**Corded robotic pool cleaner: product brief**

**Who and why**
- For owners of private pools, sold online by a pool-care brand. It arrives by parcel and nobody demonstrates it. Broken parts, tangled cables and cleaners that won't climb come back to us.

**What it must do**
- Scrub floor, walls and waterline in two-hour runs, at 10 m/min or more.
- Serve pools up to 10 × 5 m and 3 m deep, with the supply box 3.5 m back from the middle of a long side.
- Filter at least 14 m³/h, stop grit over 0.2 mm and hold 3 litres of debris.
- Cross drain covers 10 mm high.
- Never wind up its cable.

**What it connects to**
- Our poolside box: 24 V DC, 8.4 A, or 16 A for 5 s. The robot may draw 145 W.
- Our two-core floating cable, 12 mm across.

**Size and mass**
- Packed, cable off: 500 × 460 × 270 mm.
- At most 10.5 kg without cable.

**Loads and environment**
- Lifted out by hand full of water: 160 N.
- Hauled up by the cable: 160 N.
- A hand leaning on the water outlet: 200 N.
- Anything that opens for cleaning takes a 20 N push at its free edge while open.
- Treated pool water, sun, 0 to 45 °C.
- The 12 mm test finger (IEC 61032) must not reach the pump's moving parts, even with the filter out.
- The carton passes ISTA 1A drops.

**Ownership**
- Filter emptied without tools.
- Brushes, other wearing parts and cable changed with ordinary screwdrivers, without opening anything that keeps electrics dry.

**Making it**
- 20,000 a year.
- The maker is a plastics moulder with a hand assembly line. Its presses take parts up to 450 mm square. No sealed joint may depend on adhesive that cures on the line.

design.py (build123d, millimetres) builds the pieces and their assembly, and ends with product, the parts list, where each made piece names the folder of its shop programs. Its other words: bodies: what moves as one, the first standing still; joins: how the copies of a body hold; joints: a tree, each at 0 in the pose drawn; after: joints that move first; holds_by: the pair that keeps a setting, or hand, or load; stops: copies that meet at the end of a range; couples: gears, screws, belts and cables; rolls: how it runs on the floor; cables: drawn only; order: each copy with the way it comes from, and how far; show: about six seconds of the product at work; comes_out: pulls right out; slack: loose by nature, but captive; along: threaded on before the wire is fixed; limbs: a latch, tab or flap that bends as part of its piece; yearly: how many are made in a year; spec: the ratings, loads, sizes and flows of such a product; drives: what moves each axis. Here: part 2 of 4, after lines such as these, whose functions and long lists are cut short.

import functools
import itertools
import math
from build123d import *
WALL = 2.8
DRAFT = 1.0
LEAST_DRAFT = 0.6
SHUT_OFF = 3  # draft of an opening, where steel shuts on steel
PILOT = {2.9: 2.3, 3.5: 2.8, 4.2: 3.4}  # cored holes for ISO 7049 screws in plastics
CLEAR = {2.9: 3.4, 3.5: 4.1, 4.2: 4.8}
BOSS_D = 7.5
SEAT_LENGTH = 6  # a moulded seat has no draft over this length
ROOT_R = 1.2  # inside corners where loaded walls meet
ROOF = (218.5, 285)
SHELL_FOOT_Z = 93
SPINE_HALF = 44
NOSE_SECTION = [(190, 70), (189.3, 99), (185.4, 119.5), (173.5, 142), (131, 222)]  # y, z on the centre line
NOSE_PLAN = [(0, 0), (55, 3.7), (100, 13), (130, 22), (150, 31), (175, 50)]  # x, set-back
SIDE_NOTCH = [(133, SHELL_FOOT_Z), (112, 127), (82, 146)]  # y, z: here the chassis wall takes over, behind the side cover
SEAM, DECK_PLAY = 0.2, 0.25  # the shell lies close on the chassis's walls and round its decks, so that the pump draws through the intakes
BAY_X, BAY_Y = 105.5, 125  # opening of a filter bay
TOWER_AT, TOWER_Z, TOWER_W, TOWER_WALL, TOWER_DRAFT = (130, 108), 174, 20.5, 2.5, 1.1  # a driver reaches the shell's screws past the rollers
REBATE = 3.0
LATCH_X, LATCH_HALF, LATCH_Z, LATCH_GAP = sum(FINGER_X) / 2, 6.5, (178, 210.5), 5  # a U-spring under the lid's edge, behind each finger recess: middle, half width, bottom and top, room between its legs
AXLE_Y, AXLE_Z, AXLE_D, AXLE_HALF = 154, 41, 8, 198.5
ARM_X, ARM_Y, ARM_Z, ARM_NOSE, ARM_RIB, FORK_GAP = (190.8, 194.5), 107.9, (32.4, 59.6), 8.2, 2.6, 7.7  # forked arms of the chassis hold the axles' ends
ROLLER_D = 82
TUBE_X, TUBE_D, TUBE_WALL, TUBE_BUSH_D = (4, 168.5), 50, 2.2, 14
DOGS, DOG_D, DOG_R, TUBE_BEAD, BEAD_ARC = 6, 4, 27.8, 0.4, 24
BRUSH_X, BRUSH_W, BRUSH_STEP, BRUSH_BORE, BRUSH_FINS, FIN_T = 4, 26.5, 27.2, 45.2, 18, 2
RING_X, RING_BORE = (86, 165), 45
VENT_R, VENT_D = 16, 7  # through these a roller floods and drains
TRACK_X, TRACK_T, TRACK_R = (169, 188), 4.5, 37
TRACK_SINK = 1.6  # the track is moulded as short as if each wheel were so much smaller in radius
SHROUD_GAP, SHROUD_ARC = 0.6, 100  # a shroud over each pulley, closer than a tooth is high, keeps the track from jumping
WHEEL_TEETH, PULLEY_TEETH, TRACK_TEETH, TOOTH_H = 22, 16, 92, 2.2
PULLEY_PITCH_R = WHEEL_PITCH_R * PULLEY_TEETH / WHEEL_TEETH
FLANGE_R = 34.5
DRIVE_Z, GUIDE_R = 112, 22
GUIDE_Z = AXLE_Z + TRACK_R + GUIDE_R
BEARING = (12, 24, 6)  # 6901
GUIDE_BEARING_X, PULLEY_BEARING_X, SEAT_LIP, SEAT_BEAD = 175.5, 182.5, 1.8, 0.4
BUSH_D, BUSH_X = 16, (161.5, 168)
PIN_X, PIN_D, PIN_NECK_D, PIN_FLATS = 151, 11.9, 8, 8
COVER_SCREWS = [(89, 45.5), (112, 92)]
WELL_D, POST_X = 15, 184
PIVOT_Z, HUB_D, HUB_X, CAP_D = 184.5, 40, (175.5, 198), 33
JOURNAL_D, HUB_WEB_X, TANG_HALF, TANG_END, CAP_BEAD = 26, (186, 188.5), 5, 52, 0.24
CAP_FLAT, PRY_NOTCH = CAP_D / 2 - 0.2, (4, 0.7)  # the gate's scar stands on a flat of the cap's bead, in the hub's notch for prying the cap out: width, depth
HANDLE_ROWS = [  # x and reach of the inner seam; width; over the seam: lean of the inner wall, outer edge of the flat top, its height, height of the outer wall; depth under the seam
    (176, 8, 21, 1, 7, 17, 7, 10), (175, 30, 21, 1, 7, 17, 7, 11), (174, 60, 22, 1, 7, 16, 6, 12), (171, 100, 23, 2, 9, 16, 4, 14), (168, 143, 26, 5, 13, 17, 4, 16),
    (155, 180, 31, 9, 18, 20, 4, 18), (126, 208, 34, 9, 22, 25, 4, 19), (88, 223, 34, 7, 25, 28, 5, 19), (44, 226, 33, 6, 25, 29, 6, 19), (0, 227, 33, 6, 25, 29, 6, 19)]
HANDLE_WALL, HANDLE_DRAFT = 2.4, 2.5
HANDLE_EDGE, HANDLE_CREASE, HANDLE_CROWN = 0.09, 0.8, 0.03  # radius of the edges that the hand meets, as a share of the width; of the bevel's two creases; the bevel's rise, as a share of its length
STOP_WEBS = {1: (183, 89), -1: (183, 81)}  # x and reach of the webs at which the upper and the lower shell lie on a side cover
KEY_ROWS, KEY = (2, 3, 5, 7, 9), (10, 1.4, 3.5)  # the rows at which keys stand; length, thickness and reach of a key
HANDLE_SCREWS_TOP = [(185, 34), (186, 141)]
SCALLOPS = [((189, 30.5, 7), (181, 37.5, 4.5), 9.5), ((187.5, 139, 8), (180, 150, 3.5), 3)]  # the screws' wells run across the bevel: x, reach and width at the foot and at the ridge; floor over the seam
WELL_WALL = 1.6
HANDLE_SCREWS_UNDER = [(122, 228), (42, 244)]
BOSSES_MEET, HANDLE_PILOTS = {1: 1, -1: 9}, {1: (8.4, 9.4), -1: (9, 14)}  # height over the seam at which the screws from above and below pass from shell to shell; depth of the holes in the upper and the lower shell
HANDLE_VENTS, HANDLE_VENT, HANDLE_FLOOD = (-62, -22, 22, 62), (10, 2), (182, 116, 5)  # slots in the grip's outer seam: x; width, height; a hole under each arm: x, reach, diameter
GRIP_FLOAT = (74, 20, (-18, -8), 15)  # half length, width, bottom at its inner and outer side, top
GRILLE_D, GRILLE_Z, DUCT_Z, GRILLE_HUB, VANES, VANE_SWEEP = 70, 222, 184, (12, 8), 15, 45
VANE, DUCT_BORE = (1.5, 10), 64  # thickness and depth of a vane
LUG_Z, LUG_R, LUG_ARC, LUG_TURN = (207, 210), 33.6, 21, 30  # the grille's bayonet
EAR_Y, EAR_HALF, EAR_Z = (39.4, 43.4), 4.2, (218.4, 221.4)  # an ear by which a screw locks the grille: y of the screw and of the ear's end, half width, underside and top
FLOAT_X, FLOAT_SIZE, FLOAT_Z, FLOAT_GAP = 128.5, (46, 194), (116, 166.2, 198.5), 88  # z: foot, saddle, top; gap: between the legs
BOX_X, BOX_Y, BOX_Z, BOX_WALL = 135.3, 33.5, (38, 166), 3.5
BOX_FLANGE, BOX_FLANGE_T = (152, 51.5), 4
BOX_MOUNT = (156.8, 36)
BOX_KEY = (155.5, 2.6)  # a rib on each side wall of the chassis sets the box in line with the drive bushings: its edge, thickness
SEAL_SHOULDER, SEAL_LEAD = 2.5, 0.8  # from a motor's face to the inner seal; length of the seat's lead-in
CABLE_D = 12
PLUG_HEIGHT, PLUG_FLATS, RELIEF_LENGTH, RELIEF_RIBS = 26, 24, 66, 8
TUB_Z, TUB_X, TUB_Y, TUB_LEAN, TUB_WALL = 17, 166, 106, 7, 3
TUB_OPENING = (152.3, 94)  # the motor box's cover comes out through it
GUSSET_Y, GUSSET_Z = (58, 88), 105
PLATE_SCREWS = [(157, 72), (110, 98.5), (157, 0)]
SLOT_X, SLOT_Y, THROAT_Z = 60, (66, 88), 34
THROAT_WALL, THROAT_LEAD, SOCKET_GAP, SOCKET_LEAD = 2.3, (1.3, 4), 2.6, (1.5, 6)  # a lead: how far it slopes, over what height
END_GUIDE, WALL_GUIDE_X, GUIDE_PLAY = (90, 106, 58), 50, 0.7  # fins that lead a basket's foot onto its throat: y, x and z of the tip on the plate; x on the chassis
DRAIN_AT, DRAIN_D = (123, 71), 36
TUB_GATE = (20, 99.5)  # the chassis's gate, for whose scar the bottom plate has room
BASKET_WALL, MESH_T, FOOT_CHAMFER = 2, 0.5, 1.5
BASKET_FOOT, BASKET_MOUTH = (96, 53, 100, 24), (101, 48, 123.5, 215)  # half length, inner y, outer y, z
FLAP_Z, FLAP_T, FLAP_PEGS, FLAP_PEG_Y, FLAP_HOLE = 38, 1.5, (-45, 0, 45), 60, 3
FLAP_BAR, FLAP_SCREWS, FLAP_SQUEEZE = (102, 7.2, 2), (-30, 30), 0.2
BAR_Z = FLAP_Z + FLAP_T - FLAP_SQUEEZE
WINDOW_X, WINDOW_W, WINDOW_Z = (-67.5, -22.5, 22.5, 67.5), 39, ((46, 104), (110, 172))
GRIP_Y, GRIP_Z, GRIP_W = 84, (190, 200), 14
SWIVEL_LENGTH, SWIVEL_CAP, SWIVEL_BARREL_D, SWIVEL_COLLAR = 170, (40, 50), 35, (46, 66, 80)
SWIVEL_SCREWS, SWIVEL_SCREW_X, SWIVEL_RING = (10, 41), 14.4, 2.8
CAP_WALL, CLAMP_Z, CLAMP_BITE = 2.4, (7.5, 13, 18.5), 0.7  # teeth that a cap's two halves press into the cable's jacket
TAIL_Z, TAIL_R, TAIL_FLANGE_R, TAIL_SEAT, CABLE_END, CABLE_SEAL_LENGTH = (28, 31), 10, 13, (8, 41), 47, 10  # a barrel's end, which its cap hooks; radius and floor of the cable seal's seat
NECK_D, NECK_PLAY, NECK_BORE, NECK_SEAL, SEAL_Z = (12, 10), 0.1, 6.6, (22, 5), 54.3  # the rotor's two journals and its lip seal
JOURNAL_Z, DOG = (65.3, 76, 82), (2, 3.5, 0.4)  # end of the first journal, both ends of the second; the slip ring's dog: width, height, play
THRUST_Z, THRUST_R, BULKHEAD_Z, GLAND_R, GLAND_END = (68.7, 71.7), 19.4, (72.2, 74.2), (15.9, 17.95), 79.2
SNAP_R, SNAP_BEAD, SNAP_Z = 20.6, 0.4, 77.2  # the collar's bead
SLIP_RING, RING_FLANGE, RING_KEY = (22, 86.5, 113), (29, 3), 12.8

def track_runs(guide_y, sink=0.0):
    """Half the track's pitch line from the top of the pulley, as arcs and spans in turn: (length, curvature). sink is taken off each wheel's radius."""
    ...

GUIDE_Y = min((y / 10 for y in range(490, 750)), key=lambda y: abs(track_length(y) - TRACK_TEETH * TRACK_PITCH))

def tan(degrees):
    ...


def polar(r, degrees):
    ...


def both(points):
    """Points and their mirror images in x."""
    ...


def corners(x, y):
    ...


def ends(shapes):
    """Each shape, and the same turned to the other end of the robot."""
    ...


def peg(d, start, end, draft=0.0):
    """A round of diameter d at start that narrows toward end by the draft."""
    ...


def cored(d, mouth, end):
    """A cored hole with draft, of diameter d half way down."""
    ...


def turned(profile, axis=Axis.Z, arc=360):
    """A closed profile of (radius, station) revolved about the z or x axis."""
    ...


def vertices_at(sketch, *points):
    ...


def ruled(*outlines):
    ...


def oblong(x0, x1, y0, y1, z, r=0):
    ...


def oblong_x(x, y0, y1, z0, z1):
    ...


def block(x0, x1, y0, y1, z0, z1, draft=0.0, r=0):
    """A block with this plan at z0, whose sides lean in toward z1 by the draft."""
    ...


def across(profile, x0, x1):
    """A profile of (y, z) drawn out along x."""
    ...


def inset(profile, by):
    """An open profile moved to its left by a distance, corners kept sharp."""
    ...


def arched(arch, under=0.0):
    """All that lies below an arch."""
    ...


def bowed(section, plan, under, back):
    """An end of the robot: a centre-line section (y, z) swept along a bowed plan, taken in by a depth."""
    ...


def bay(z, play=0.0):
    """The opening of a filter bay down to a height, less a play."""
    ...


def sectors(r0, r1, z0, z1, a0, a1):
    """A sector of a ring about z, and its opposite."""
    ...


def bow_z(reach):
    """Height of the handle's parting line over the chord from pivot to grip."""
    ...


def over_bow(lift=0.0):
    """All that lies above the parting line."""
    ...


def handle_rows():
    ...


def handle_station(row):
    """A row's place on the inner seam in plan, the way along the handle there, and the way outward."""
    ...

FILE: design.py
def handle_section(row, side, under):
    """Across the upper (side 1) or lower (side -1) shell, a little past the parting line and taken in by a depth.
    The upper has a flat inner wall, a flat top, a crowned bevel and a low outer wall; the lower is a trough."""
    x, y, width, lean, land, top, wall, depth = row
    (_, ahead, out), past, slope = handle_station(row), 3 + 2 * under + KEY[2] * (under == HANDLE_WALL / 2), tan(HANDLE_DRAFT)
    inner, outer, edge = bow_z(y), bow_z(y + width * out.Y), HANDLE_EDGE * width - 0.5 * under
    if side > 0:
        line = [(-past * lean / top, inner - past), (lean, inner + top), (land, inner + top), (width - wall * slope, outer + wall), (width + past * slope, outer - past)]
        radii = [edge, HANDLE_CREASE, HANDLE_CREASE]
    else:
        line = [(-past * slope, inner + past), (depth * slope, inner - depth), (width - depth * slope, outer - depth), (width + past * slope, outer + past)]
        radii = [edge, edge]
    points = [Vector(x, y - under * (y == HANDLE_ROWS[0][1]), z) + out * u for u, z in inset(line, -side * under)]
    runs = [[a, (a + b) / 2, b] for a, b in zip(points, points[1:])]
    if side > 0:
        runs[2][1] += (points[3] - points[2]).cross(ahead) * HANDLE_CROWN * 2
    edges, start = [], points[0]
    for (_, before, corner), (_, after, _), r in zip(runs, runs[1:], radii):
        r = min(r, 0.8 * (before - corner).length, 0.8 * (after - corner).length)
        end, resume = (corner + (p - corner).normalized() * r for p in (before, after))
        edges += [Edge.make_bezier(start, before, end), Edge.make_bezier(end, corner, resume)]
        start = resume
    return Wire([*edges, Edge.make_line(start, points[-1]), Edge.make_line(points[-1], points[0])])


@functools.cache
def handle_form(side, under):
    """The right half of a shell's solid outside, taken in by a depth."""
    return Solid.make_loft([handle_section(row, side, under) for row in handle_rows()]).split(Plane.YZ)


def handle_screws(side):
    """Where the screws go in from this side: x, y and the height at which the two shells' bosses meet."""
    return [(x, y, bow_z(y) + BOSSES_MEET[side]) for x, y in both(HANDLE_SCREWS_TOP if side > 0 else HANDLE_SCREWS_UNDER)]


def tang(x0, x1, draft):
    """The outside of a hub's tang, which the ribs of both shells clamp."""
    y, d = HANDLE_SCREWS_TOP[0][1], (x1 - x0) * tan(draft)
    bar = ruled(*([(x, HUB_D / 2 - 2, -h), (x, end, -h), (x, end, h), (x, HUB_D / 2 - 2, h)] for x, h, end in ((x0, TANG_HALF, TANG_END), (x1, TANG_HALF - d, TANG_END - d))))
    return bar.rotate(Axis.X, math.degrees(math.atan2(bow_z(y), y)))


def tang_groove():
    """What is cored out of a tang from its inner side."""
    (x, y), h = HANDLE_SCREWS_TOP[0], TANG_HALF - 3.2
    groove = ruled(*([(u, HUB_D / 2 + 1.3 - e, -h - e), (u, TANG_END - 2.5 + e, -h - e), (u, TANG_END - 2.5 + e, h + e), (u, HUB_D / 2 + 1.3 - e, h + e)] for u, e in ((x - 8, 0.15), (x + 4, 0))))
    return groove.rotate(Axis.X, math.degrees(math.atan2(bow_z(y), y)))


def handle_keys(side):
    """Keys on both walls of the upper shell lie between ribs of the lower, so that the two bend and twist as one tube."""
    (length, thick, reach), wall, keys = KEY, -HANDLE_WALL, []
    inner = [handle_station(row)[0] for row in handle_rows()]
    outer = [seam + handle_station(row)[2] * row[2] for seam, row in zip(inner, handle_rows())]
    for seams, s in ((inner, 1), (outer, -1)):
        path = Edge.make_spline(seams)
        for face in (seams[k] for k in KEY_ROWS):
            at, half = Location(Plane(origin=face + Vector(0, 0, bow_z(face.Y)), x_dir=path.tangent_at(face) * s, z_dir=(0, 0, 1))), length / 2
            if side > 0:
                keys += [at * block(-half, half, wall - 0.5 - thick, wall - 0.5, -reach - 6, 32, -LEAST_DRAFT) & over_bow(-reach),
                         at * block(-half + 0.4, half - 0.4, wall - 1, wall + 1.5, -reach - 6, 32, -LEAST_DRAFT) & over_bow()]
            else:
                keys += [at * block(u - 0.8, u + 0.8, wall - 0.7 - thick, wall + 1.5, reach + 4, -26, -LEAST_DRAFT) - over_bow() for u in (half + 1.2, -half - 1.2)]
    return keys


def scallop(foot, ridge, z, by):
    """A drop-shaped well from a height upward, grown by a distance."""
    def outline(level):
        grow = by + (level - z) * tan(DRAFT)
        (a, r), (b, small) = ((Vector(x, y, level), d / 2 + grow) for x, y, d in (foot, ridge))
        way = (b - a).normalized()
        touch = math.degrees(math.acos((r - small) / (b - a).length))
        left, right = (way.rotate(Axis.Z, turn) for turn in (touch, -touch))
        return Wire([Edge.make_three_point_arc(a + left * r, a - way * r, a + right * r), Edge.make_line(a + right * r, b + right * small),
                     Edge.make_three_point_arc(b + right * small, b + way * small, b + left * small), Edge.make_line(b + left * small, a + left * r)])

    return ruled(outline(z), outline(z + 22))


def scallops(by=0.0):
    """The two wells in the upper shell's right arm, grown by a distance."""
    return [scallop(foot, ridge, bow_z(y) + floor - 1.25 * by, by) for (foot, ridge, floor), (_, y) in zip(SCALLOPS, HANDLE_SCREWS_TOP)]


def hub_room(side):
    """What a shell's ends leave free for the hubs."""
    r = HUB_D / 2 + 0.4
    return block(-215, 215, -20, r + 20 * tan(SHUT_OFF), -20, 20, SHUT_OFF) if side > 0 else peg(2 * r, (-240, 0, 0), (240, 0, 0))


def handle_vents():
    """Slots in the lower shell's rim, which are uppermost when the robot is lowered by its handle and when the handle floats."""
    (width, high), edge = HANDLE_VENT, sum(HANDLE_ROWS[-1][1:3])
    return [block(x - width / 2, x + width / 2, edge - 6, edge + 2, bow_z(edge - HANDLE_WALL) - high, 12, -SHUT_OFF) for x in HANDLE_VENTS]


def handle_shell(side):
    """The upper (side 1) or lower (side -1) shell: its right half, and that mirrored."""
    wells, bosses = handle_screws(side)[::2], handle_screws(-side)[::2]
    round_wells = wells[:1] if side > 0 else wells
    with BuildPart() as inside:
        add([peg(9.2, (x, y, z), (x, y, z + side * 36), -LEAST_DRAFT) for x, y, z in round_wells])
        add([peg(6.4, (x, y, z), (x, y, z + side * 20), -LEAST_DRAFT) for x, y, z in bosses])
        x, y = HANDLE_SCREWS_TOP[0]
        ribs = [block(x - 12, x + 12, v - 0.7, v + 0.7, bow_z(v), bow_z(v) + side * 18, -LEAST_DRAFT) for v in (y + 11, y - 9)]
        add([rib - tang(-200, 200, 0) for rib in (ribs[:1] + scallops(WELL_WALL) if side > 0 else ribs)] + handle_keys(side))
        x, y = STOP_WEBS[side]
        add([block(x - 13, x + 13, v - 0.7, v + 0.7, bow_z(v) + side * 0.3, bow_z(v) + side * 18, -LEAST_DRAFT) for v in (y - 2.5, y + 2.5)])
        add(handle_form(side, HANDLE_WALL / 2), mode=Mode.INTERSECT)
    with BuildPart() as part:
        add(handle_form(side, 0))
        add(over_bow(), mode=Mode.INTERSECT if side > 0 else Mode.SUBTRACT)
        add([handle_form(side, HANDLE_WALL), hub_room(side)], mode=Mode.SUBTRACT)
        add(inside.part)
        holes = [peg(CLEAR[2.9], (x, y, z - side), (x, y, z + side * 3)) for x, y, z in wells] + [peg(6, (x, y, z + side * 2), (x, y, z + side * 36), -LEAST_DRAFT) for x, y, z in round_wells]
        holes += [cored(PILOT[2.9], (x, y, z), (x, y, z + side * depth)) for (x, y, z), depth in zip(bosses, HANDLE_PILOTS[side])]
        x, y, d = HANDLE_FLOOD
        add(holes + (scallops() if side > 0 else [*handle_vents(), peg(d, (x, y, bow_z(y)), (x, y, bow_z(y) - 20))]), mode=Mode.SUBTRACT)
        mirror(about=Plane.YZ)
    return part.part


def make_handle_top():
    return handle_shell(1)


def make_handle_bottom():
    return handle_shell(-1)


def make_handle_float():
    """Closed-cell foam in the grip, pushed over two screw wells. Its 0.7 N raise the handle in the water, clear of walls and floor."""
    (half, width, (low, back), high), (x, y) = GRIP_FLOAT, HANDLE_SCREWS_UNDER[1]
    with BuildPart() as part:
        with BuildSketch(Plane.XY.offset(high)):
            with Locations((0, y)):
                RectangleRounded(2 * half, width, 3)
        extrude(amount=low - high, taper=DRAFT)
        split(bisect_by=Plane(origin=(0, y, (low + back) / 2), z_dir=(0, low - back, width)))
        add([peg(9.2, (u, y, low), (u, y, high), DRAFT) for u in (x, -x)], mode=Mode.SUBTRACT)
    return part.part


def make_right_hub():
    """It turns on the shell's journal; its tang lies between the handle's two shells."""
    (x0, x1), (web0, web1), r, groove = HUB_X, HUB_WEB_X, HUB_D / 2, CAP_D / 2 + CAP_BEAD
    x, y = HANDLE_SCREWS_TOP[0]
    with BuildPart() as part:
        with BuildSketch(Plane.XY) as section:
            Polygon((x0, r - 2.3), (x0, r), (x1 - 0.8, r - 0.25), (x1, r - 1), (x1, CAP_D / 2 + 0.4), (x1 - 0.4, CAP_D / 2), (x1 - 2.2, CAP_D / 2), (x1 - 2.8, groove), (x1 - 3.6, groove), (x1 - 5.2, CAP_D / 2),
                    (web1, CAP_D / 2 - 0.1), (web1, 4.8), (web0, 4.8),
                    (web0, JOURNAL_D / 2 + 0.1), (x0, JOURNAL_D / 2 + 0.22), (x0, JOURNAL_D / 2 + 2.2), (web0, JOURNAL_D / 2 + 2.35), (web0, r - 2.45), align=None)
            fillet(vertices_at(section, (web1, CAP_D / 2 - 0.1), (web0, JOURNAL_D / 2 + 2.35), (web0, r - 2.45)), 0.75 * ROOT_R)
        revolve(axis=Axis.X)
        add(tang(x - 7, x + 7, LEAST_DRAFT))
        half, floor = PRY_NOTCH[0] / 2, -CAP_D / 2 - PRY_NOTCH[1]
        notch = ruled(*(oblong_x(u, -half - d, half + d, floor - d, 1 - CAP_D / 2) for u, d in ((x1 - 5.5, 0), (x1, 5.5 * tan(DRAFT)))))
        add([tang_groove(), notch], mode=Mode.SUBTRACT)
        add(peg(9.6, (x, y, -25), (x, y, 5), -LEAST_DRAFT), mode=Mode.SUBTRACT)
    return part.part


def make_left_hub():
    with BuildPart() as part:
        add(make_right_hub())
        mirror(about=Plane.YZ, mode=Mode.REPLACE)
    return part.part


def make_pivot_cap():
    """It snaps into a hub and hides the pivot screw."""
    r, bead = CAP_D / 2 - 0.05, CAP_D / 2 + CAP_BEAD - 0.01
    with BuildPart() as part:
        with BuildSketch(Plane.XZ):
            Polygon((0, 0.6), (r - 1.2, 0.6), (r, -0.4), (r, -2.2), (bead, -2.85), (bead, -3.5), (r - 0.5, -6), (r - 1.7, -6), (r - 1.9, -1.4), (0, -1.4), align=None)
        revolve(axis=Axis.Z)
        add(block(CAP_FLAT, bead + 1, -5, 5, -6, -2.2), mode=Mode.SUBTRACT)
    return part.part


def washer(outside, bore, thickness):
    with BuildPart() as part:
        with BuildSketch():
            Circle(outside / 2)
            Circle(bore / 2, mode=Mode.SUBTRACT)
        extrude(amount=thickness)
    return part.part


# ---------------------------------------------------------------- outlet, cable entry and swivel

def bayonet_grooves():
    """Two L-shaped grooves in the duct: the way in from below, and the run to the stop."""
    floor, out, end = LUG_R - 0.15, GRILLE_D / 2 + 1, LUG_ARC / 2 + 1
    return sectors(floor, out, LUG_Z[0] - 0.15, LUG_Z[1], 0.8 - end - LUG_TURN, end), sectors(floor, out, DUCT_Z - 1, LUG_Z[0], -end, end)


def make_outlet_grille():
    """The grille, with the impeller's duct below it. Only with its screw out does it twist out from above, past two detents, and bare the impeller; the jet's swirl turns it against its stops."""
    r, bore, hub, (thick, deep) = GRILLE_D / 2, DUCT_BORE / 2, GRILLE_HUB[0] / 2, VANE
    with BuildPart() as part:
        with BuildSketch(Plane.XZ):
            Polygon((r - 0.5, GRILLE_Z), (r, GRILLE_Z - 0.6), (r + 0.15, LUG_Z[0]), (r - 0.1, DUCT_Z + 1), (r - 0.6, DUCT_Z), (bore + 0.8, DUCT_Z), (bore + 0.25, DUCT_Z + 2),
                    (bore - 0.05, GRILLE_Z - deep), (bore + 0.3, GRILLE_Z), align=None)
        revolve(axis=Axis.Z)
        for groove in bayonet_grooves():
            add(groove, mode=Mode.SUBTRACT)
        detent = polar(LUG_R + 0.3 - 1, LUG_ARC / 2 - LUG_TURN + 2)
        add(ends([peg(2, (*detent, LUG_Z[0] - 0.5), (*detent, LUG_Z[1] + 0.5))]))
        line = [polar(hub - 0.8, 0), polar(r / 2 + 2, VANE_SWEEP * 0.42), polar(r - 1.7, VANE_SWEEP)]
        sections = []
        for z, width in ((GRILLE_Z - deep, thick + 0.15), (GRILLE_Z, thick - 0.15)):
            with BuildSketch(Plane.XY.offset(z), mode=Mode.PRIVATE) as vane:
                with BuildLine():
                    ThreePointArc(*line)
                trace(line_width=width)
            sections.append(vane.sketch.face().outer_wire())
        add([ruled(*sections).rotate(Axis.Z, 360 * k / VANES) for k in range(VANES)])
        add(peg(2 * hub + 0.3, (0, 0, GRILLE_Z - deep), (0, 0, GRILLE_Z), DRAFT))
        add(peg(GRILLE_HUB[1], (0, 0, GRILLE_Z), (0, 0, GRILLE_Z - deep + 2.5), DRAFT), mode=Mode.SUBTRACT)
        add(block(-EAR_HALF, EAR_HALF, r - 2, EAR_Y[1], *EAR_Z, DRAFT, 1.5))
        add(peg(CLEAR[2.9], (0, EAR_Y[0], EAR_Z[0] - 1), (0, EAR_Y[0], EAR_Z[1] + 1)), mode=Mode.SUBTRACT)
    return part.part


def make_strain_relief():
    """A ribbed boot, stretched over the beaded nose of the supply plug."""
    pitch, outside = RELIEF_LENGTH / (RELIEF_RIBS + 0.5), []
    for k in range(RELIEF_RIBS + 1):
        r, z = 12.3 - 2.3 * k / RELIEF_RIBS, k * pitch
        outside += [(r - 0.6, z), (r, z + 0.8), (r, z + pitch * 0.55 - 1), (r - 0.6, min(z + pitch * 0.55, RELIEF_LENGTH))]
        outside += [(r - 2.2, z + pitch * 0.55 + 0.4), (r - 2.2, z + pitch - 0.4)] if k < RELIEF_RIBS else []
    with BuildPart() as part:
        with BuildSketch(Plane.XZ):
            Polygon(*outside, (CABLE_D / 2, RELIEF_LENGTH), (CABLE_D / 2 + 0.6, 12), (7.8, 10), (7.8, 8.9), (8.5, 7.6), (8.5, 6), (7.8, 5.4), (7.8, 0), align=None)
        revolve(axis=Axis.Z)
    return part.part


def cap_slab(z0, z1, lean=LEAST_DRAFT):
    """All of a cap's half that lies between two heights, which close in toward its back."""
    d = 22 * tan(lean)
    return across([(0, z0), (22, z0 + d), (22, z1 - d), (0, z1)], -22, 22)


def cap_form(under):
    """Half a cap without its ring, taken in by a depth."""
    r, length = SWIVEL_CAP[0] / 2 - under, SWIVEL_CAP[1]
    return turned([(0, -1), (r - 6, -1), (r - 2.2, 1.2 + 0.8 * under), (r - 1.2, 4 + 0.6 * under), (r, length), (0, length)]) & cap_slab(under, length - under - 0.05)


def make_swivel_cap():
    """One of two like halves. Screwed together, they bite the cable's jacket and hook the barrel's flange, so that pull and twist pass by the seal and the leads."""
    (d, length), x, r = SWIVEL_CAP, SWIVEL_SCREW_X, SWIVEL_CAP[0] / 2
    ribs = [(z - 0.7, z + 0.7, CABLE_D - 2 * CLAMP_BITE) for z in CLAMP_Z] + [(TAIL_Z[0] - 2, TAIL_Z[0] - 0.4, CABLE_D + 0.8), (TAIL_Z[1] + 0.4, TAIL_Z[1] + 2.4, 2 * TAIL_R + 0.3)]
    with BuildPart() as inside:
        add([cap_slab(z0, z1, -LEAST_DRAFT) - peg(bore, (0, 0, z0 - 1), (0, 0, z1 + 1)) for z0, z1, bore in ribs])
        add([peg(boss, (u, 0, z), (u, 20, z), -LEAST_DRAFT) for z in SWIVEL_SCREWS for u, boss in ((x, 8.2), (-x, 6.4))])
        add(cap_form(CAP_WALL / 2), mode=Mode.INTERSECT)
    with BuildPart() as part:
        add(cap_form(0))
        inner, top = SWIVEL_BARREL_D / 2 + 0.2, length + SWIVEL_RING
        add(turned([(inner, length - 1), (r - 0.7, length - 1), (r - 0.7, length + 0.6), (r, length + 0.9), (r, top - 0.3), (r - 0.3, top), (inner, top)], arc=180))
        add([cap_form(CAP_WALL), peg(CABLE_D + 0.6, (0, 0, -1), (0, 0, 4)), peg(2 * TAIL_R + 0.3, (0, 0, length - 4), (0, 0, length + 1))], mode=Mode.SUBTRACT)
        add(inside.part)
        add(block(-1.25, 1.25, 0, TAIL_FLANGE_R + 0.3, TAIL_Z[1], length + 1), mode=Mode.SUBTRACT)  # for the barrel's key
        for z in SWIVEL_SCREWS:
            add([peg(CLEAR[2.9], (x, -1, z), (x, 3, z)), peg(5.8, (x, CAP_WALL, z), (x, 20, z), -LEAST_DRAFT), cored(PILOT[2.9], (-x, 0, z), (-x, 8.2, z))], mode=Mode.SUBTRACT)
    return part.part


BARREL_Z = (SWIVEL_CAP[1] + 0.3, SWIVEL_CAP[1] + 2.7)  # both faces of a barrel's end wall


def swivel_barrel(rest):
    """A barrel of the swivel: the tail that its cap holds, with two keys and the seat of the cable's seal, then the rest of its profile."""
    (z0, z1), (seat, floor), r = TAIL_Z, TAIL_SEAT, SWIVEL_BARREL_D / 2
    with BuildPart() as part:
        with BuildSketch(Plane.XZ):
            Polygon((CABLE_D / 2 + 0.7, CABLE_END + 1), (CABLE_D / 2 + 0.8, floor), (seat - 0.07, floor), (seat + 0.06, z0 + 1.2), (seat + 0.7, z0), (TAIL_FLANGE_R, z0), (TAIL_FLANGE_R, z1), (TAIL_R, z1),
                    (TAIL_R, BARREL_Z[0]), (r - 0.4, BARREL_Z[0]), (r, BARREL_Z[0] + 0.4), *rest, align=None)
        revolve(axis=Axis.Z)
        add(ends([block(-1, 1, TAIL_R - 1, TAIL_FLANGE_R - 0.2, z1 - 1, BARREL_Z[0] + 1)]))
    return part.part


def journal(k, z, play=0.0):
    """A point (radius, z) on the first or second journal of the rotor's neck, with the mould's draft."""
    true_at = (SEAL_Z + NECK_SEAL[1], JOURNAL_Z[1])[k]
    return NECK_D[k] / 2 + play - (z - true_at) * tan(LEAST_DRAFT), z


def make_swivel_rotor():
    """The barrel on the robot's side. Its flange turns under the collar; its thin neck runs in a lip seal and two journals, which leaves some 0.03 N m to turn it."""
    r, (z0, z1), wall = SWIVEL_BARREL_D / 2, THRUST_Z, BARREL_Z[1]
    (big, small), bore, (first, second, last), (width, high, play) = (d / 2 for d in NECK_D), NECK_BORE / 2, JOURNAL_Z, DOG
    with BuildPart() as part:
        add(swivel_barrel([(r, z0), (THRUST_R, z0), (THRUST_R, z1), (r - 2.1, z1), (r - 2.45, wall), (big + 1, wall), journal(0, wall + 1), journal(0, first), (small + 0.3, first + 2.5), journal(1, second),
                           journal(1, last), (small - 0.3, last + high), (bore + 0.2, last + high), (bore - 0.15, last), (bore + 0.25, CABLE_END + 2.5)]))
        add(block(-small, small, -width / 2 - play, width / 2 + play, last, last + high + 1), mode=Mode.SUBTRACT)
    return part.part


def make_swivel_bulkhead():
    """It shuts the housing on an O-ring, and carries the neck's lip seal and both its bearings."""
    (big, small), (first, second, last), (z0, z1), (step, bore) = (d / 2 + NECK_PLAY for d in NECK_D), JOURNAL_Z, BULKHEAD_Z, GLAND_R
    seat, floor, mouth, end = NECK_SEAL[0] / 2, SEAL_Z + NECK_SEAL[1], SEAL_Z - SEAL_LEAD, GLAND_END - 0.2
    with BuildPart() as part:
        with BuildSketch(Plane.XZ):
            Polygon((seat + 0.4, mouth), (seat + 2.2, mouth), (seat + 2.5, z0), (SNAP_R - 0.2, z0), (SNAP_R - 0.2, z1), (bore - 0.05, z1), (bore - 0.05, z1 + 1.3), (step + 0.02, z1 + 1.3), (step - 0.02, end - 0.5), (step - 0.4, end),
                    (step - 1.9, end), (step - 2.1, z1 + 0.2), (seat + 0.3, z1 + 0.2), (seat + 0.1, floor + 2.4), (big + 2.2, floor + 2.4), (small + 2, last), journal(1, last, NECK_PLAY), journal(1, second, NECK_PLAY),
                    (small + 0.6, second - 1), (small + 0.8, first + 3), journal(0, first + 1, NECK_PLAY), journal(0, floor + 0.5, NECK_PLAY), (big + 0.5, floor), (seat, floor), (seat, SEAL_Z), align=None)
        revolve(axis=Axis.Z)
    return part.part


def make_swivel_housing():
    """The barrel on the supply's side. The collar snaps over its bead and seats on its flange; three ribs hold the slip ring, and one keys it."""
    r, d, bore = SWIVEL_BARREL_D / 2, SWIVEL_COLLAR[0], GLAND_R[1]
    flange, bead, mouth, shoulder, seat = (SWIVEL_LENGTH - z for z in (SWIVEL_COLLAR[2], SNAP_Z, BULKHEAD_Z[1], GLAND_END, SLIP_RING[1] + RING_FLANGE[1]))
    with BuildPart() as part:
        add(swivel_barrel([(r + 0.4, flange - 2.2), (d / 2 - 0.4, flange - 2.2), (d / 2, flange - 1.8), (d / 2, flange - 0.4), (d / 2 - 0.4, flange), (SNAP_R, flange), (SNAP_R, bead - SNAP_BEAD), (SNAP_R + SNAP_BEAD, bead),
                           (SNAP_R + SNAP_BEAD, bead + 1), (SNAP_R - 0.3, mouth), (bore + 0.4, mouth), (bore, mouth - 0.8), (bore, shoulder), (r - 1.9, shoulder), (r - 2.5, BARREL_Z[1]), (CABLE_D / 2 + 0.6, BARREL_Z[1])]))
        ribs = [block(SLIP_RING[0] / 2 + 0.4, r - 1, -1.1, 1.1, BARREL_Z[1] - 1, seat, LEAST_DRAFT), block(RING_FLANGE[0] / 2 - 0.05, r - 1, -0.6, 0.6, seat - 1, seat + RING_FLANGE[1] + 1)]
        add([rib.rotate(Axis.Z, a) for rib in ribs for a in (0, 120, 240)] + [block(RING_KEY, r - 1, -0.75, 0.75, seat - 1, seat + RING_FLANGE[1])])
    return part.part


def make_swivel_collar():
    """Pressed over the housing's bead until it seats, it holds the bulkhead in and takes the cable's pull from the rotor's flange."""
    r, (d, z0, z1), bore = SWIVEL_BARREL_D / 2, SWIVEL_COLLAR, SNAP_R + 0.03
    with BuildPart() as part:
        with BuildSketch(Plane.XZ):
            Polygon((r + 0.45, z0), (d / 2 - 1, z0), (d / 2 - 0.2, z0 + 0.8), (d / 2, z1 - 0.4), (d / 2 - 0.4, z1), (bore + 0.5, z1), (bore, z1 - 1.2), (bore, SNAP_Z + SNAP_BEAD), (bore + SNAP_BEAD, SNAP_Z),
                    (bore + SNAP_BEAD, SNAP_Z - 1.2), (bore, BULKHEAD_Z[1]), (bore, BULKHEAD_Z[0] - 0.1), (THRUST_R + 0.5, BULKHEAD_Z[0] - 0.1), (THRUST_R + 0.4, THRUST_Z[0] - 0.2), (r + 0.45, THRUST_Z[0] - 0.2), align=None)
        revolve(axis=Axis.Z)
    return part.part


def make_cable_seal():
    """A sleeve that is squeezed by a fifth between the cable's jacket and the barrel."""
    bore, r, length = CABLE_D / 2 - 0.25, TAIL_SEAT[0] + 0.25, CABLE_SEAL_LENGTH
    with BuildPart() as part:
        with BuildSketch(Plane.XZ):
            Polygon((bore + 0.5, 0), (r, 0), (r, length - 1.5), (r - 0.7, length), (bore, length), (bore, 1.2), align=None)
        revolve(axis=Axis.Z)
    return part.part


# ---------------------------------------------------------------- chassis and filters

def tub_profile(under=0.0):
    """One end wall of the chassis (y, z), from the bottom to the deck over the roller."""
    knee = (TUB_Y + (78 - TUB_Z) * tan(TUB_LEAN), 78)
    return inset([(0, TUB_Z), (TUB_Y, TUB_Z), knee, (124, SHELL_FOOT_Z), (210, SHELL_FOOT_Z)], under)[1:]


def whole(half):
    return half + [(-y, z) for y, z in half[::-1]]


def tub_room(under):
    between = block(-TUB_X + under * 1.27, TUB_X - under * 1.27, -220, 220, TUB_Z, 170, -LEAST_DRAFT * under / TUB_WALL)
    return across(whole(tub_profile(under) + [(210, 170)]), -TUB_X, TUB_X) & between


def plate_screws():
    return sorted({(s * x, t * y) for x, y in PLATE_SCREWS for s in (1, -1) for t in (1, -1)})


def tower(x, y, under=0.0):
    half = TOWER_W / 2 - under
    return block(x - half, x + half, y - half, y + half, TUB_Z, TOWER_Z - under, TOWER_DRAFT, 7 - under)

def behind_arm():
    """The room of a track wheel, between the chassis wall and an arm; it widens downward."""
    d = (ARM_Z[1] + 30) * tan(LEAST_DRAFT)
    return ruled(oblong(TUB_X - 2, ARM_X[0], ARM_Y, 180, ARM_Z[1] + 0.1), oblong(TUB_X - 2, ARM_X[0] + d, ARM_Y - d, 180, -30))


def axle_arm():
    """It reaches round a track wheel, inside the track's loop; the axle snaps into its fork from below."""
    (x0, x1), (low, high), root = ARM_X, ARM_Z, ARM_Y - ARM_RIB
    with BuildPart() as part:
        with BuildSketch(Plane.YZ.offset(x0 - 0.5)):
            Polygon((root, low + 0.3), (AXLE_Y + ARM_NOSE - 1, low + 1), (AXLE_Y + ARM_NOSE, AXLE_Z), (AXLE_Y + 1.5, AXLE_Z + ARM_NOSE - 0.15), (ARM_Y + 4, high - 0.3), (root, high - 0.3), align=None)
            with Locations((AXLE_Y, AXLE_Z)):
                Circle(ARM_NOSE)
                Circle(AXLE_D / 2 + 0.1, mode=Mode.SUBTRACT)
                Polygon((-FORK_GAP / 2, 0), (-FORK_GAP / 2, -3), (-5.4, -9), (5.4, -9), (FORK_GAP / 2, -3), (FORK_GAP / 2, 0), align=None, mode=Mode.SUBTRACT)
        extrude(amount=x1 - x0 + 0.5)
        add(ruled(oblong_x(TUB_X - 1, root - 0.3, ARM_Y + 0.1, low, high), oblong_x(x0 + 1, root, ARM_Y + 0.1, low + 0.3, high - 0.3)))
        add([ruled(oblong_x(x1 - 1, root + 0.5, AXLE_Y - 8, z - 1.1, z + 1.1), oblong_x(x1 + 3.5, root + 1, AXLE_Y - 12, z - 1, z + 1)) for z in (AXLE_Z - 3, AXLE_Z + 7)])
        add(behind_arm(), mode=Mode.SUBTRACT)
    return part.part


def make_chassis():
    """A tub with an open floor, a deck over each roller, the posts of both side drives and an arm for each end of an axle."""
    ledge, towers = TUB_Z + TUB_WALL, corners(*TOWER_AT)
    deck = bowed(NOSE_SECTION[:2], NOSE_PLAN, WALL + DECK_PLAY, 100) & block(-163.2, 163.2, 100, 200, SHELL_FOOT_Z, SHELL_FOOT_Z + TUB_WALL)
    outside = across(whole(tub_profile()[:3] + SIDE_NOTCH), -TUB_X, TUB_X)
    bore, _, width = BEARING
    with BuildPart() as part:
        add([outside, *ends([deck])])
        room = tub_room(TUB_WALL)
        add(room.fillet(ROOT_R, [edge for edge in room.edges() if edge.center().Z < ledge + 1 or (edge.center().Z < SHELL_FOOT_Z + TUB_WALL + 1 and edge.length < TUB_X)]), mode=Mode.SUBTRACT)
        add(block(-TUB_OPENING[0], TUB_OPENING[0], -TUB_OPENING[1], TUB_OPENING[1], ledge + 1, TUB_Z - 1, DRAFT, 8), mode=Mode.SUBTRACT)
        # towers for the shell, hangers for the axles
        add([tower(x, y) & (tub_room(1) + block(-160, 160, -150, 150, SHELL_FOOT_Z + 1, TOWER_Z)) for x, y in towers])
        hanger = across([(108, 48), (146, 32), (162, 32), (166, 48), (168, SHELL_FOOT_Z + 1), (123, SHELL_FOOT_Z + 1), (112, 78)], -3, 3) & block(-1.5, 1.5, 90, 180, 30, 100, -LEAST_DRAFT)
        r = AXLE_D / 2 + 0.15
        add(ends([hanger - peg(2 * r, (-5, AXLE_Y, AXLE_Z - 0.15), (5, AXLE_Y, AXLE_Z - 0.15)) - block(-5, 5, AXLE_Y - r, AXLE_Y + r, AXLE_Z - 0.15, 30, -2)]))
        # bosses for the motor unit and the bottom plate, each tied to its wall
        bosses = [(x, y, BOX_Z[0], 8.4) for x, y in corners(*BOX_MOUNT)] + [(x, y, 30, BOSS_D) for x, y in plate_screws()]
        add([peg(d, (x, y, z), (x, y, ledge - 1), -LEAST_DRAFT) for x, y, z, d in bosses])
        add([block(*sorted((x, math.copysign(TUB_X - 2, x))), y - 0.8, y + 0.8, z - 1, ledge - 1, -LEAST_DRAFT) if abs(x) > TUB_OPENING[0] else
             block(x - 0.8, x + 0.8, *sorted((y, math.copysign(TUB_Y - 0.8, y))), z - 1, ledge - 1, -LEAST_DRAFT) for x, y, z, d in bosses])
        gusset = lambda y: ruled(oblong(TUB_OPENING[0] + 2, TUB_X - 1, y - 1.25, y + 1.25, ledge - 1), oblong(TUB_X - 4, TUB_X - 1, y - 0.45, y + 0.45, GUSSET_Z))
        add(ends([gusset(s * y) for y in GUSSET_Y for s in (1, -1)]))
        x, thick = BOX_KEY
        key = [oblong(x + lead, TUB_X - 1, taper - thick / 2, thick / 2 - taper, z) for z, taper, lead in ((ledge - 1, -0.2, -0.1), (BOX_Z[0], 0, 0.1), (BOX_Z[0] + BOX_FLANGE_T, 0.04, 0.2), (BOX_Z[0] + 12, 0.7, 3))]
        guide = [(basket_plan(z)[2] + GUIDE_PLAY, z) for z in (ledge - 1, THROAT_Z + 8)] + [(tub_profile(2.5)[1][0], 76), (TUB_Y - 1.5, ledge - 1)]
        add(ends([ruled(*key), *(across(guide, u - 2, u + 2) & block(u - 1.2, u + 1.2, 90, 120, ledge - 1, 80, LEAST_DRAFT) for u in (WALL_GUIDE_X, -WALL_GUIDE_X))]))
        # the arms, and two ribs between them that stand out as far and bear the track's tension
        arm = axle_arm()
        ties = [ruled(*(oblong_x(x, 1 - ARM_Y, ARM_Y - 1, z - t, z + t) for x, t in ((TUB_X - 1, ARM_RIB / 2 - 0.05), (ARM_X[1], ARM_RIB / 2 - 0.35)))) for z in (ARM_Z[0] + ARM_RIB / 2, ARM_Z[1] - ARM_RIB / 2)]
        add(ends([arm, arm.mirror(Plane.XZ), *ties]))
        # posts of the side drive
        r = PULLEY_PITCH_R + TRACK_T / 2 + SHROUD_GAP
        shroud = turned([(r - 0.1, TUB_X - 1), (r + 2.5, TUB_X - 1), (r + 2.2, TRACK_X[1]), (r + 0.7, TRACK_X[1]), (r + 0.15, TRACK_X[1] - 1.5)], Axis.X, SHROUD_ARC)
        add(ends([shroud.rotate(Axis.X, 90 - SHROUD_ARC / 2).translate((0, 0, DRIVE_Z))]))
        shoulder = GUIDE_BEARING_X
        post = [(0, TUB_X - 1), (7.7, TUB_X - 1), (7.55, shoulder), (bore / 2, shoulder), (bore / 2, shoulder + width), (bore / 2 - 0.1, shoulder + width), (bore / 2 - 0.2, 189.4), (bore / 2 - 0.7, 190), (0, 190)]
        add(ends([turned(post, Axis.X).translate((0, y, GUIDE_Z)) for y in (GUIDE_Y, -GUIDE_Y)]))
        add(ends([peg(9.6, (TUB_X - 1, y, z), (POST_X, y, z), LEAST_DRAFT) for y, z in both(COVER_SCREWS)] + [peg(BUSH_D + 5.4, (TUB_X - 1, 0, DRIVE_Z), (BUSH_X[1], 0, DRIVE_Z), DRAFT)]))
        holes = [peg(7.8, (190, y, GUIDE_Z), (TUB_X - 0.5, y, GUIDE_Z), LEAST_DRAFT) for y in (GUIDE_Y, -GUIDE_Y)]
        holes += [cored(PILOT[4.2], (POST_X, y, z), (TUB_X - 0.5, y, z)) for y, z in both(COVER_SCREWS)] + [peg(BUSH_D, (160, 0, DRIVE_Z), (BUSH_X[1], 0, DRIVE_Z))]
        holes = ends(holes) + [tower(x, y, TOWER_WALL) + peg(CLEAR[4.2], (x, y, TOWER_Z - TOWER_WALL), (x, y, TOWER_Z)) for x, y in towers]
        holes += [peg(2.2, (x + 3.3, y + 3.3, TOWER_Z - TOWER_WALL), (x + 3.3, y + 3.3, TOWER_Z)) for x, y in towers]  # air bleeds
        holes += [cored(PILOT[4.2], (x, y, BOX_Z[0]), (x, y, ledge - 0.5)) for x, y in corners(*BOX_MOUNT)] + [cored(PILOT[3.5], (x, y, TUB_Z), (x, y, 28.2)) for x, y in plate_screws()]
        add(holes, mode=Mode.SUBTRACT)
    return part.part


def round_slot(out, z):
    """The outline of an intake slot, grown by a distance."""
    return oblong(-SLOT_X - out, SLOT_X + out, SLOT_Y[0] - out, SLOT_Y[1] + out, z, 1.7 + out)


def make_bottom_plate():
    """It closes the tub, with two drains and two tapered intake throats; round each runs a rim on which the basket shuts."""
    low, (y0, y1) = TUB_Z - TUB_WALL, SLOT_Y
    with BuildPart() as part:
        with BuildSketch(Plane.XY.offset(TUB_Z)):
            RectangleRounded(2 * TUB_X - 2, 2 * TUB_Y - 1, 5)
        extrude(amount=-TUB_WALL, taper=10)
        (slope, high), floor, mouth = THROAT_LEAD, BASKET_FOOT[3], SOCKET_GAP + SOCKET_LEAD[0]
        add(ends([ruled(round_slot(THROAT_WALL, TUB_Z), round_slot(THROAT_WALL - 0.15, THROAT_Z - high), round_slot(THROAT_WALL - slope, THROAT_Z))]))
        add(ends([ruled(round_slot(mouth + 1.6, TUB_Z), round_slot(mouth + 1.5, floor)) - ruled(round_slot(mouth - 0.3, TUB_Z), round_slot(mouth - 0.2, floor))]))
        (y, tip, top), foot = END_GUIDE, BASKET_FOOT[0] + GUIDE_PLAY
        fin = ruled(*(oblong(x0, x1, y - t, y + t, z) for x0, x1, t, z in ((foot - 0.1, tip + 10, 1.2, TUB_Z), (foot + 0.2, tip + 7, 1, THROAT_Z - 2), (tip, tip + 2, 0.7, top))))
        add(ends([fin, fin.mirror(Plane.YZ)]))
        with BuildSketch(Plane.XY.offset(TUB_Z)):  # ribs, on which the baskets stand
            with GridLocations(56, 0, 4, 1):
                Rectangle(1.8, 2 * TUB_OPENING[1] - 2)
            with GridLocations(0, 88, 1, 2):
                Rectangle(2 * TUB_OPENING[0] - 2, 1.8)
        extrude(amount=BASKET_FOOT[3] - TUB_Z, taper=LEAST_DRAFT)
        add(ends([block(-SLOT_X, SLOT_X, y0, y1, THROAT_Z + 1, low - 1, -LEAST_DRAFT, 2)]), mode=Mode.SUBTRACT)
        with BuildSketch(mode=Mode.PRIVATE) as drain:
            Circle(DRAIN_D / 2)
            Circle(6, mode=Mode.SUBTRACT)
            for a in (0, 60, 120):
                Rectangle(DRAIN_D + 2, 3, rotation=a, mode=Mode.SUBTRACT)
            Circle(2.5)
        with BuildSketch(Plane.XY.offset(low)):
            with Locations(DRAIN_AT, (-DRAIN_AT[0], -DRAIN_AT[1])):
                add(drain.sketch)
            with Locations(*plate_screws()):
                Circle(CLEAR[3.5] / 2)
            with Locations(*corners(*TOWER_AT)):
                Circle(6)
        extrude(amount=TUB_WALL, mode=Mode.SUBTRACT)
        with Locations((*TUB_GATE, TUB_Z), (-TUB_GATE[0], -TUB_GATE[1], TUB_Z)):
            Hole(4, 0.8)
    return part.part


def make_drain_flap():
    """An umbrella valve: suction shuts it, and it lets the water out when the robot is lifted."""
    r = DRAIN_D / 2 + 3
    with BuildPart() as part:
        with BuildSketch(Plane.XZ):
            Polygon((0, -2.2), (5, -2.2), (r, -1), (r, 0), (2.55, 0), (2.55, TUB_WALL), (3.3, TUB_WALL + 0.5), (3.3, TUB_WALL + 1.2), (1.5, TUB_WALL + 5), (0, TUB_WALL + 5), align=None)
        revolve(axis=Axis.Z)
    return part.part


def basket_plan(z):
    """Half length, inner y and outer y of a basket's outside at a height."""
    t = (z - BASKET_FOOT[3]) / (BASKET_MOUTH[3] - BASKET_FOOT[3])
    return [a + (b - a) * t for a, b in zip(BASKET_FOOT[:3], BASKET_MOUTH[:3])]


def basket_form(under):
    low, chamfer = BASKET_FOOT[3] + under, 0 if under else FOOT_CHAMFER
    levels = [(low, under + chamfer)] * bool(chamfer) + [(low + chamfer, under), (BASKET_MOUTH[3], under)]
    return ruled(*(oblong(-x + by, x - by, y0 + by, y1 - by, z, 5 - by) for z, by in levels for x, y0, y1 in [basket_plan(z)]))


def basket_socket(wall):
    """The funnel that goes over an intake's throat, grown by a wall."""
    (slope, high), floor = SOCKET_LEAD, BASKET_FOOT[3]
    return ruled(*(round_slot(SOCKET_GAP + wall + out, z) for out, z in ((slope, floor + wall / 4), (0, floor + high), (-0.1, FLAP_Z))))


def grip_notch(play=0.0):
    half, wide = basket_plan(GRIP_Z[0])[0] + 0.1 - play, GRIP_W / 2 - play
    return block(-half, half, GRIP_Y - wide, GRIP_Y + wide, GRIP_Z[0], 230, -SHUT_OFF)


def mesh_places():
    """The two mesh panels of the basket at +y, flush with the inside of its long walls."""
    z, depth = (WINDOW_Z[0][0] + WINDOW_Z[-1][1]) / 2, BASKET_WALL
    (_, y0, y1), (_, v0, v1) = basket_plan(z), basket_plan(z + 1)
    return [Location(Plane(origin=(0, y0 + depth, z), x_dir=(1, 0, 0), z_dir=(0, -1, v0 - y0))), Location(Plane(origin=(0, y1 - depth, z), x_dir=(1, 0, 0), z_dir=(0, 1, y1 - v1)))]


def make_filter_basket():
    """A frame with sixteen windows, moulded over its two meshes; its socket goes over an intake and is the seat of the flap."""
    floor, mesh = BASKET_FOOT[3], make_filter_mesh()
    with BuildPart() as part:
        add(basket_form(0))
        add((bay(170, 0.4) & block(-BAY_X, BAY_X, SPINE_HALF - 1, BAY_Y + 5, 235, 170, SHUT_OFF, 5)) - arched(ROOF, REBATE + 2.6))  # a lip that closes the bay, so that the water must pass the mesh
        add(arched(ROOF, REBATE + 0.4), mode=Mode.INTERSECT)
        add([basket_form(BASKET_WALL), grip_notch()], mode=Mode.SUBTRACT)
        add(basket_socket(BASKET_WALL))
        for x in FLAP_PEGS:
            add([block(x - 1.8, x + 1.8, FLAP_PEG_Y - 3, SLOT_Y[0] - SOCKET_GAP - 1, floor + 1, FLAP_Z, LEAST_DRAFT), peg(FLAP_HOLE + 0.2, (x, FLAP_PEG_Y, FLAP_Z), (x, FLAP_PEG_Y, BAR_Z))])
        add([peg(6, (x, FLAP_PEG_Y, FLAP_Z), (x, FLAP_PEG_Y, floor + 1), -LEAST_DRAFT) for x in FLAP_SCREWS])
        add([basket_socket(0), *(cored(PILOT[2.9], (x, FLAP_PEG_Y, FLAP_Z), (x, FLAP_PEG_Y, floor + BASKET_WALL)) for x in FLAP_SCREWS)], mode=Mode.SUBTRACT)
        with BuildSketch(Plane.XZ):
            for z0, z1 in WINDOW_Z:
                with Locations(*((x, (z0 + z1) / 2) for x in WINDOW_X)):
                    RectangleRounded(WINDOW_W, z1 - z0, 3)
        extrude(amount=-130, mode=Mode.SUBTRACT)
        add([place * mesh for place in mesh_places()], mode=Mode.SUBTRACT)
    return part.part


def make_basket_handle():
    """Its ends fill the basket's notches up to the rim, so that no grit passes over them."""
    half, high = basket_plan(GRIP_Z[0])[0], GRIP_Z[1] - GRIP_Z[0]
    end = grip_notch(0.05) & arched(ROOF, REBATE + 0.4) & block(half - 3, half + 5, GRIP_Y - 12, GRIP_Y + 12, GRIP_Z[0] - 1, 230, SHUT_OFF)
    end = end.translate((0, -GRIP_Y, -GRIP_Z[0]))
    with BuildPart() as part:
        with BuildSketch():
            Rectangle(2 * half, GRIP_W)
        extrude(amount=high, taper=DRAFT)
        fillet(part.edges().group_by(Axis.Z)[-1], 2.5)
        add([end, end.mirror(Plane.YZ)])
        with BuildSketch():
            with GridLocations(half * 2 / 3 - 0.7, 0, 3, 1):
                Rectangle(half * 2 / 3 - 2.7, GRIP_W - 4)
        extrude(amount=high - 2, taper=DRAFT, mode=Mode.SUBTRACT)
    return part.part


MESH_SIZE = (2 * WINDOW_X[-1] + WINDOW_W + 8, WINDOW_Z[-1][1] - WINDOW_Z[0][0] + 8)


def make_filter_mesh():
    with BuildPart() as part:  # its weave is not drawn
        with BuildSketch():
            RectangleRounded(*MESH_SIZE, 3)
        extrude(amount=MESH_T)
    return part.part


FLAP_Y = (FLAP_PEG_Y - 4.6, SLOT_Y[1] + 6.5)
FLAP_HALF = SLOT_X + 6


def make_intake_flap():
    """A check valve: the stream lifts it, and it keeps the dirt in when the pump stops."""
    with BuildPart() as part:
        with BuildSketch():
            with Locations((0, sum(FLAP_Y) / 2 - FLAP_PEG_Y)):
                RectangleRounded(2 * FLAP_HALF, FLAP_Y[1] - FLAP_Y[0], 3)
            with Locations(*((x, 0) for x in FLAP_PEGS + FLAP_SCREWS)):
                Circle(FLAP_HOLE / 2, mode=Mode.SUBTRACT)
        extrude(amount=FLAP_T)
    return part.part


def make_flap_bar():
    """Two screws draw it down on the basket's three pegs, and it holds the root of the flap."""
    with BuildPart() as part:
        with BuildSketch():
            RectangleRounded(*FLAP_BAR[:2], 2)
        extrude(amount=FLAP_BAR[2], taper=DRAFT)
        with Locations(*((x, 0, FLAP_BAR[2]) for x in FLAP_SCREWS)):
            Hole(CLEAR[2.9] / 2)
    return part.part


def float_gap():
    half = FLOAT_SIZE[0] / 2 + 2.5
    return block(-half, half, -FLOAT_GAP / 2, FLOAT_GAP / 2, FLOAT_Z[0], FLOAT_Z[1], SHUT_OFF)


def make_float():
    """A saddle over the motor box. The pair leaves the robot some 3 N heavier than water, so that the jet can hold it on a wall, and rights it."""
    foot, saddle, top = FLOAT_Z
    with BuildPart() as part:
        with BuildSketch(Plane.XY.offset(foot)):
            RectangleRounded(*FLOAT_SIZE, 6)
        extrude(amount=top - foot, taper=DRAFT)
        add(arched(ROOF, REBATE + WALL + 1.5), mode=Mode.INTERSECT)
        x, half, y = LATCH_X - FLOAT_X, LATCH_HALF + 4, SPINE_HALF - WALL  # it lies close behind the windows of the latches' barbs, and shuts them against the pump's suction
        pocket = ruled(oblong(x - half, x + half, y + 0.35, y + 20, LATCH_Z[0] - 5, 1), oblong(x - half - 0.5, x + half + 0.5, y + 0.05, y + 36, top + 1, 1))
        add([pocket, pocket.mirror(Plane.XZ)], mode=Mode.SUBTRACT)
        add([float_gap(), peg(BOSS_D - 0.5, (0, 0, top), (0, 0, saddle + 7), LEAST_DRAFT)], mode=Mode.SUBTRACT)
    return part.part


# ---------------------------------------------------------------- tracks and rollers: wheels are drawn about the x axis

def track_point(s, out=0.0):
    """The point (y, z) at a length s along the moulded pitch line from the top of the pulley, moved outward; and the heading there in radians."""
    y, z, heading = 0.0, DRIVE_Z + PULLEY_PITCH_R - TRACK_SINK, 0.0
    for length, curve in track_runs(GUIDE_Y, TRACK_SINK):
        step = min(s, length)
        after = heading + step * curve
        y += (math.sin(after) - math.sin(heading)) / curve if curve else step * math.cos(heading)
        z += (math.cos(heading) - math.cos(after)) / curve if curve else step * math.sin(heading)
        s, heading = s - step, after
    return (y - out * math.sin(heading), z + out * math.cos(heading)), heading


def track_marks():
    """Lengths along the moulded pitch line at which it passes from one wheel or span to the next."""
    return [0, *itertools.accumulate(length for length, _ in track_runs(GUIDE_Y, TRACK_SINK))]


def make_track():
    """An endless toothed belt of 95 Shore A, 2% shorter than its way round the wheels and so drawn into them: stretched on, each run pulls with 85 N."""
    marks, t = track_marks(), TRACK_T / 2
    with BuildPart() as part:
        with BuildSketch(Plane.YZ):
            for out, mode in ((t, Mode.ADD), (-t, Mode.SUBTRACT)):
                with BuildLine():
                    for k, (a, b) in enumerate(zip(marks, marks[1:])):
                        p, m, q = (track_point(s, out)[0] for s in (a, (a + b) / 2, b))
                        Line(p, q) if k % 2 else ThreePointArc(p, m, q)
                    mirror(about=Plane.YZ)
                make_face(mode=mode)
            teeth = []
            for k in range(TRACK_TEETH // 2 + 1):
                at, heading = track_point(2 * marks[-1] * k / TRACK_TEETH, -t - TOOTH_H / 2 + 0.25)
                teeth += [Location((s * at[0], at[1]), s * math.degrees(heading) + 180) for s in ((1, -1) if 0 < k < TRACK_TEETH / 2 else (1,))]
            with Locations(teeth):
                Trapezoid(4.7, TOOTH_H + 0.5, 72)
        extrude(amount=TRACK_X[1] - TRACK_X[0])
    return part.part


def tooth_gaps(count, r, x_flange, x_free):
    """The gaps of a toothed wheel of radius r, which widen toward its free end; the first is on top."""
    d = abs(x_free - x_flange) * tan(LEAST_DRAFT)
    gap = ruled(*([(x, -3.1 - e, r + 1), (x, -1.75 - e, r - TOOTH_H - 0.25 - e), (x, 1.75 + e, r - TOOTH_H - 0.25 - e), (x, 3.1 + e, r + 1)] for x, e in ((x_flange, 0), (x_free, d))))
    return [gap.rotate(Axis.X, 360 * k / count, transform=True) for k in range(count)]


def spokes(count, r0, r1, x_root, x_tip):
    rib = ruled(*([(x, r0, -t), (x, r1, -t), (x, r1, t), (x, r0, t)] for x, t in ((x_root, 0.85), (x_tip, 0.85 - abs(x_tip - x_root) * tan(LEAST_DRAFT)))))
    return [rib.rotate(Axis.X, 360 * k / count, transform=True) for k in range(count)]


SPIGOT_R = TUBE_D / 2 - TUBE_WALL - 0.08


def between_spokes(section, arc):
    """Six like sectors of a track wheel; the section is in x and radius."""
    with BuildPart() as sector:
        with BuildSketch():
            Polygon(*section, align=None)
        revolve(axis=Axis.X, revolution_arc=arc)
    return [sector.part.rotate(Axis.X, 360 * (k + 0.5) / DOGS - arc / 2) for k in range(DOGS)]


def make_track_wheel():
    """The track turns it, and its dogs turn the roller tube; it runs on the axle, and six beads, each moulded through a window, snap into the tube."""
    r, x0, x1, end = TRACK_R - TRACK_T, TUBE_X[1], TRACK_X[1] + 0.3, 190.3
    bore, spigot = AXLE_D / 2 + 0.1, SPIGOT_R
    with BuildPart() as part:
        with BuildSketch() as section:
            Polygon((x0, r - 0.22), (x1, r), (x1, FLANGE_R), (end, FLANGE_R), (end, r - 3.9), (x0 + 2.3, r - 4.3), (x0 + 2.3, 6.8), (end + 0.4, 6.5), (end + 0.4, bore + 0.3), (end, bore),
                    (end - 8, bore), (x0, bore + 0.25), (x0, spigot - 2.3), (x0 - 8, spigot - 2.2), (x0 - 8, spigot - 0.7), (x0 - 5, spigot), (x0, spigot), align=None)
            fillet(vertices_at(section, (x0 + 2.3, r - 4.3), (x0 + 2.3, 6.8), (x0, spigot - 2.3)), ROOT_R)
        revolve(axis=Axis.X)
        add(between_spokes([(x0 - 7.5, spigot - 1), (x0 - 7.5, spigot - 0.58), (x0 - 5, spigot + TUBE_BEAD), (x0 - 3.6, spigot + TUBE_BEAD), (x0 - 3, spigot), (x0 - 3, spigot - 1)], BEAD_ARC))
        add(between_spokes([(x0, spigot), (x0, spigot + 2), (x0 + 2.4, spigot + 2.1), (x0 + 2.4, spigot - 0.1)], BEAD_ARC + 2), mode=Mode.SUBTRACT)
        add(spokes(DOGS, 6, r - 3.5, x0 + 1, x1 - 2))
        add(tooth_gaps(WHEEL_TEETH, r, x1, x0), mode=Mode.SUBTRACT)
        with BuildSketch(Plane.YZ.offset(x0)):  # dogs that turn the roller tube
            with PolarLocations(DOG_R, DOGS):
                Circle(DOG_D / 2 - 0.1)
        extrude(amount=-2.8)
        with BuildSketch(Plane.YZ.offset(x0)):
            with PolarLocations(VENT_R, DOGS, 180 / DOGS):
                Circle(VENT_D / 2)
        extrude(amount=2.4, mode=Mode.SUBTRACT)
    return part.part


def make_roller_tube():
    (x0, x1), r = TUBE_X, TUBE_D / 2
    small, bore, hub = r - (x1 - x0) * tan(LEAST_DRAFT), r - TUBE_WALL, TUBE_BUSH_D / 2
    with BuildPart() as part:
        with BuildSketch():
            Polygon((x0, hub), (x0, small - 1), (x0 + 1, small), (x1 - 3, r), (x1 - 3, FLANGE_R), (x1, FLANGE_R), (x1, bore + 0.5), (x1 - 0.9, bore), (x1 - 2.9, bore), (x1 - 3.5, bore + TUBE_BEAD),
                    (x1 - 5.2, bore + TUBE_BEAD), (x1 - 7, bore - 0.07), (x0 + TUBE_WALL, small - TUBE_WALL),
                    (x0 + TUBE_WALL, hub + 2.1), (x0 + SEAT_LENGTH, hub + 2), (x0 + SEAT_LENGTH, hub), align=None)
        revolve(axis=Axis.X)
        with BuildSketch(Plane.YZ.offset(x1)):
            with PolarLocations(DOG_R, DOGS):
                Circle(DOG_D / 2 + 0.05)
        extrude(amount=-3, mode=Mode.SUBTRACT)
        with BuildSketch(Plane.YZ.offset(x0)):
            with PolarLocations(VENT_R, 4, 45):
                Circle(VENT_D / 2)
        extrude(amount=TUBE_WALL, mode=Mode.SUBTRACT)
    return part.part


def bush(bore, outside, flange, length):
    """A flanged plain bearing along z, the flange below z = 0; its bore opens out toward the flange."""
    r, big = bore / 2, outside / 2
    with BuildPart() as part:
        with BuildSketch(Plane.XZ):
            Polygon((r + 0.4, -flange), (big + 2, -flange), (big + 2, 0), (big, 0), (big, length - 0.8), (big - 0.5, length), (r + 0.3, length), (r, length - 0.4), (r, length - 5.9), (r + 0.06, 0.4 - flange), align=None)
        revolve(axis=Axis.Z)
    return part.part


def make_roller_bush():
    return bush(AXLE_D + 0.2, TUBE_BUSH_D + 0.08, 1.3, SEAT_LENGTH)


def make_drive_bushing():
    return bush(PIN_D + 0.3, BUSH_D + 0.08, 1.3, BUSH_X[1] - BUSH_X[0])


def make_brush_segment():
    """One ring of soft fins, stretched over the roller tube."""
    r, tip = BRUSH_BORE / 2, ROLLER_D / 2 - 0.05
    with BuildPart() as part:
        with BuildSketch(Plane.YZ):
            Circle(r + 3.7)
            with PolarLocations((r + 3 + tip) / 2, BRUSH_FINS):
                SlotOverall(tip - r - 3, FIN_T)
            Circle(r, mode=Mode.SUBTRACT)
        extrude(amount=BRUSH_W)
    return part.part


def make_climbing_ring():
    with BuildPart() as part:
        with BuildSketch(Plane.YZ):
            Circle(ROLLER_D / 2)
            Circle(RING_BORE / 2, mode=Mode.SUBTRACT)
        extrude(amount=RING_X[1] - RING_X[0])
    return part.part


AXLE_HOLE = (4, 11, 14)  # thread, its depth, depth of the drill


def make_axle():
    thread, deep, drilled = AXLE_HOLE
    half = [(0, AXLE_HALF - drilled - 1), (1.65, AXLE_HALF - drilled), (1.65, AXLE_HALF - deep), (thread / 2, AXLE_HALF - deep), (thread / 2, AXLE_HALF), (AXLE_D / 2 - 0.5, AXLE_HALF), (AXLE_D / 2, AXLE_HALF - 0.5)]
    with BuildPart() as part:
        with BuildSketch(Plane.XZ):
            Polygon(*half, *((r, -z) for r, z in half[::-1]), align=None)
        revolve(axis=Axis.Z)
    return part.part
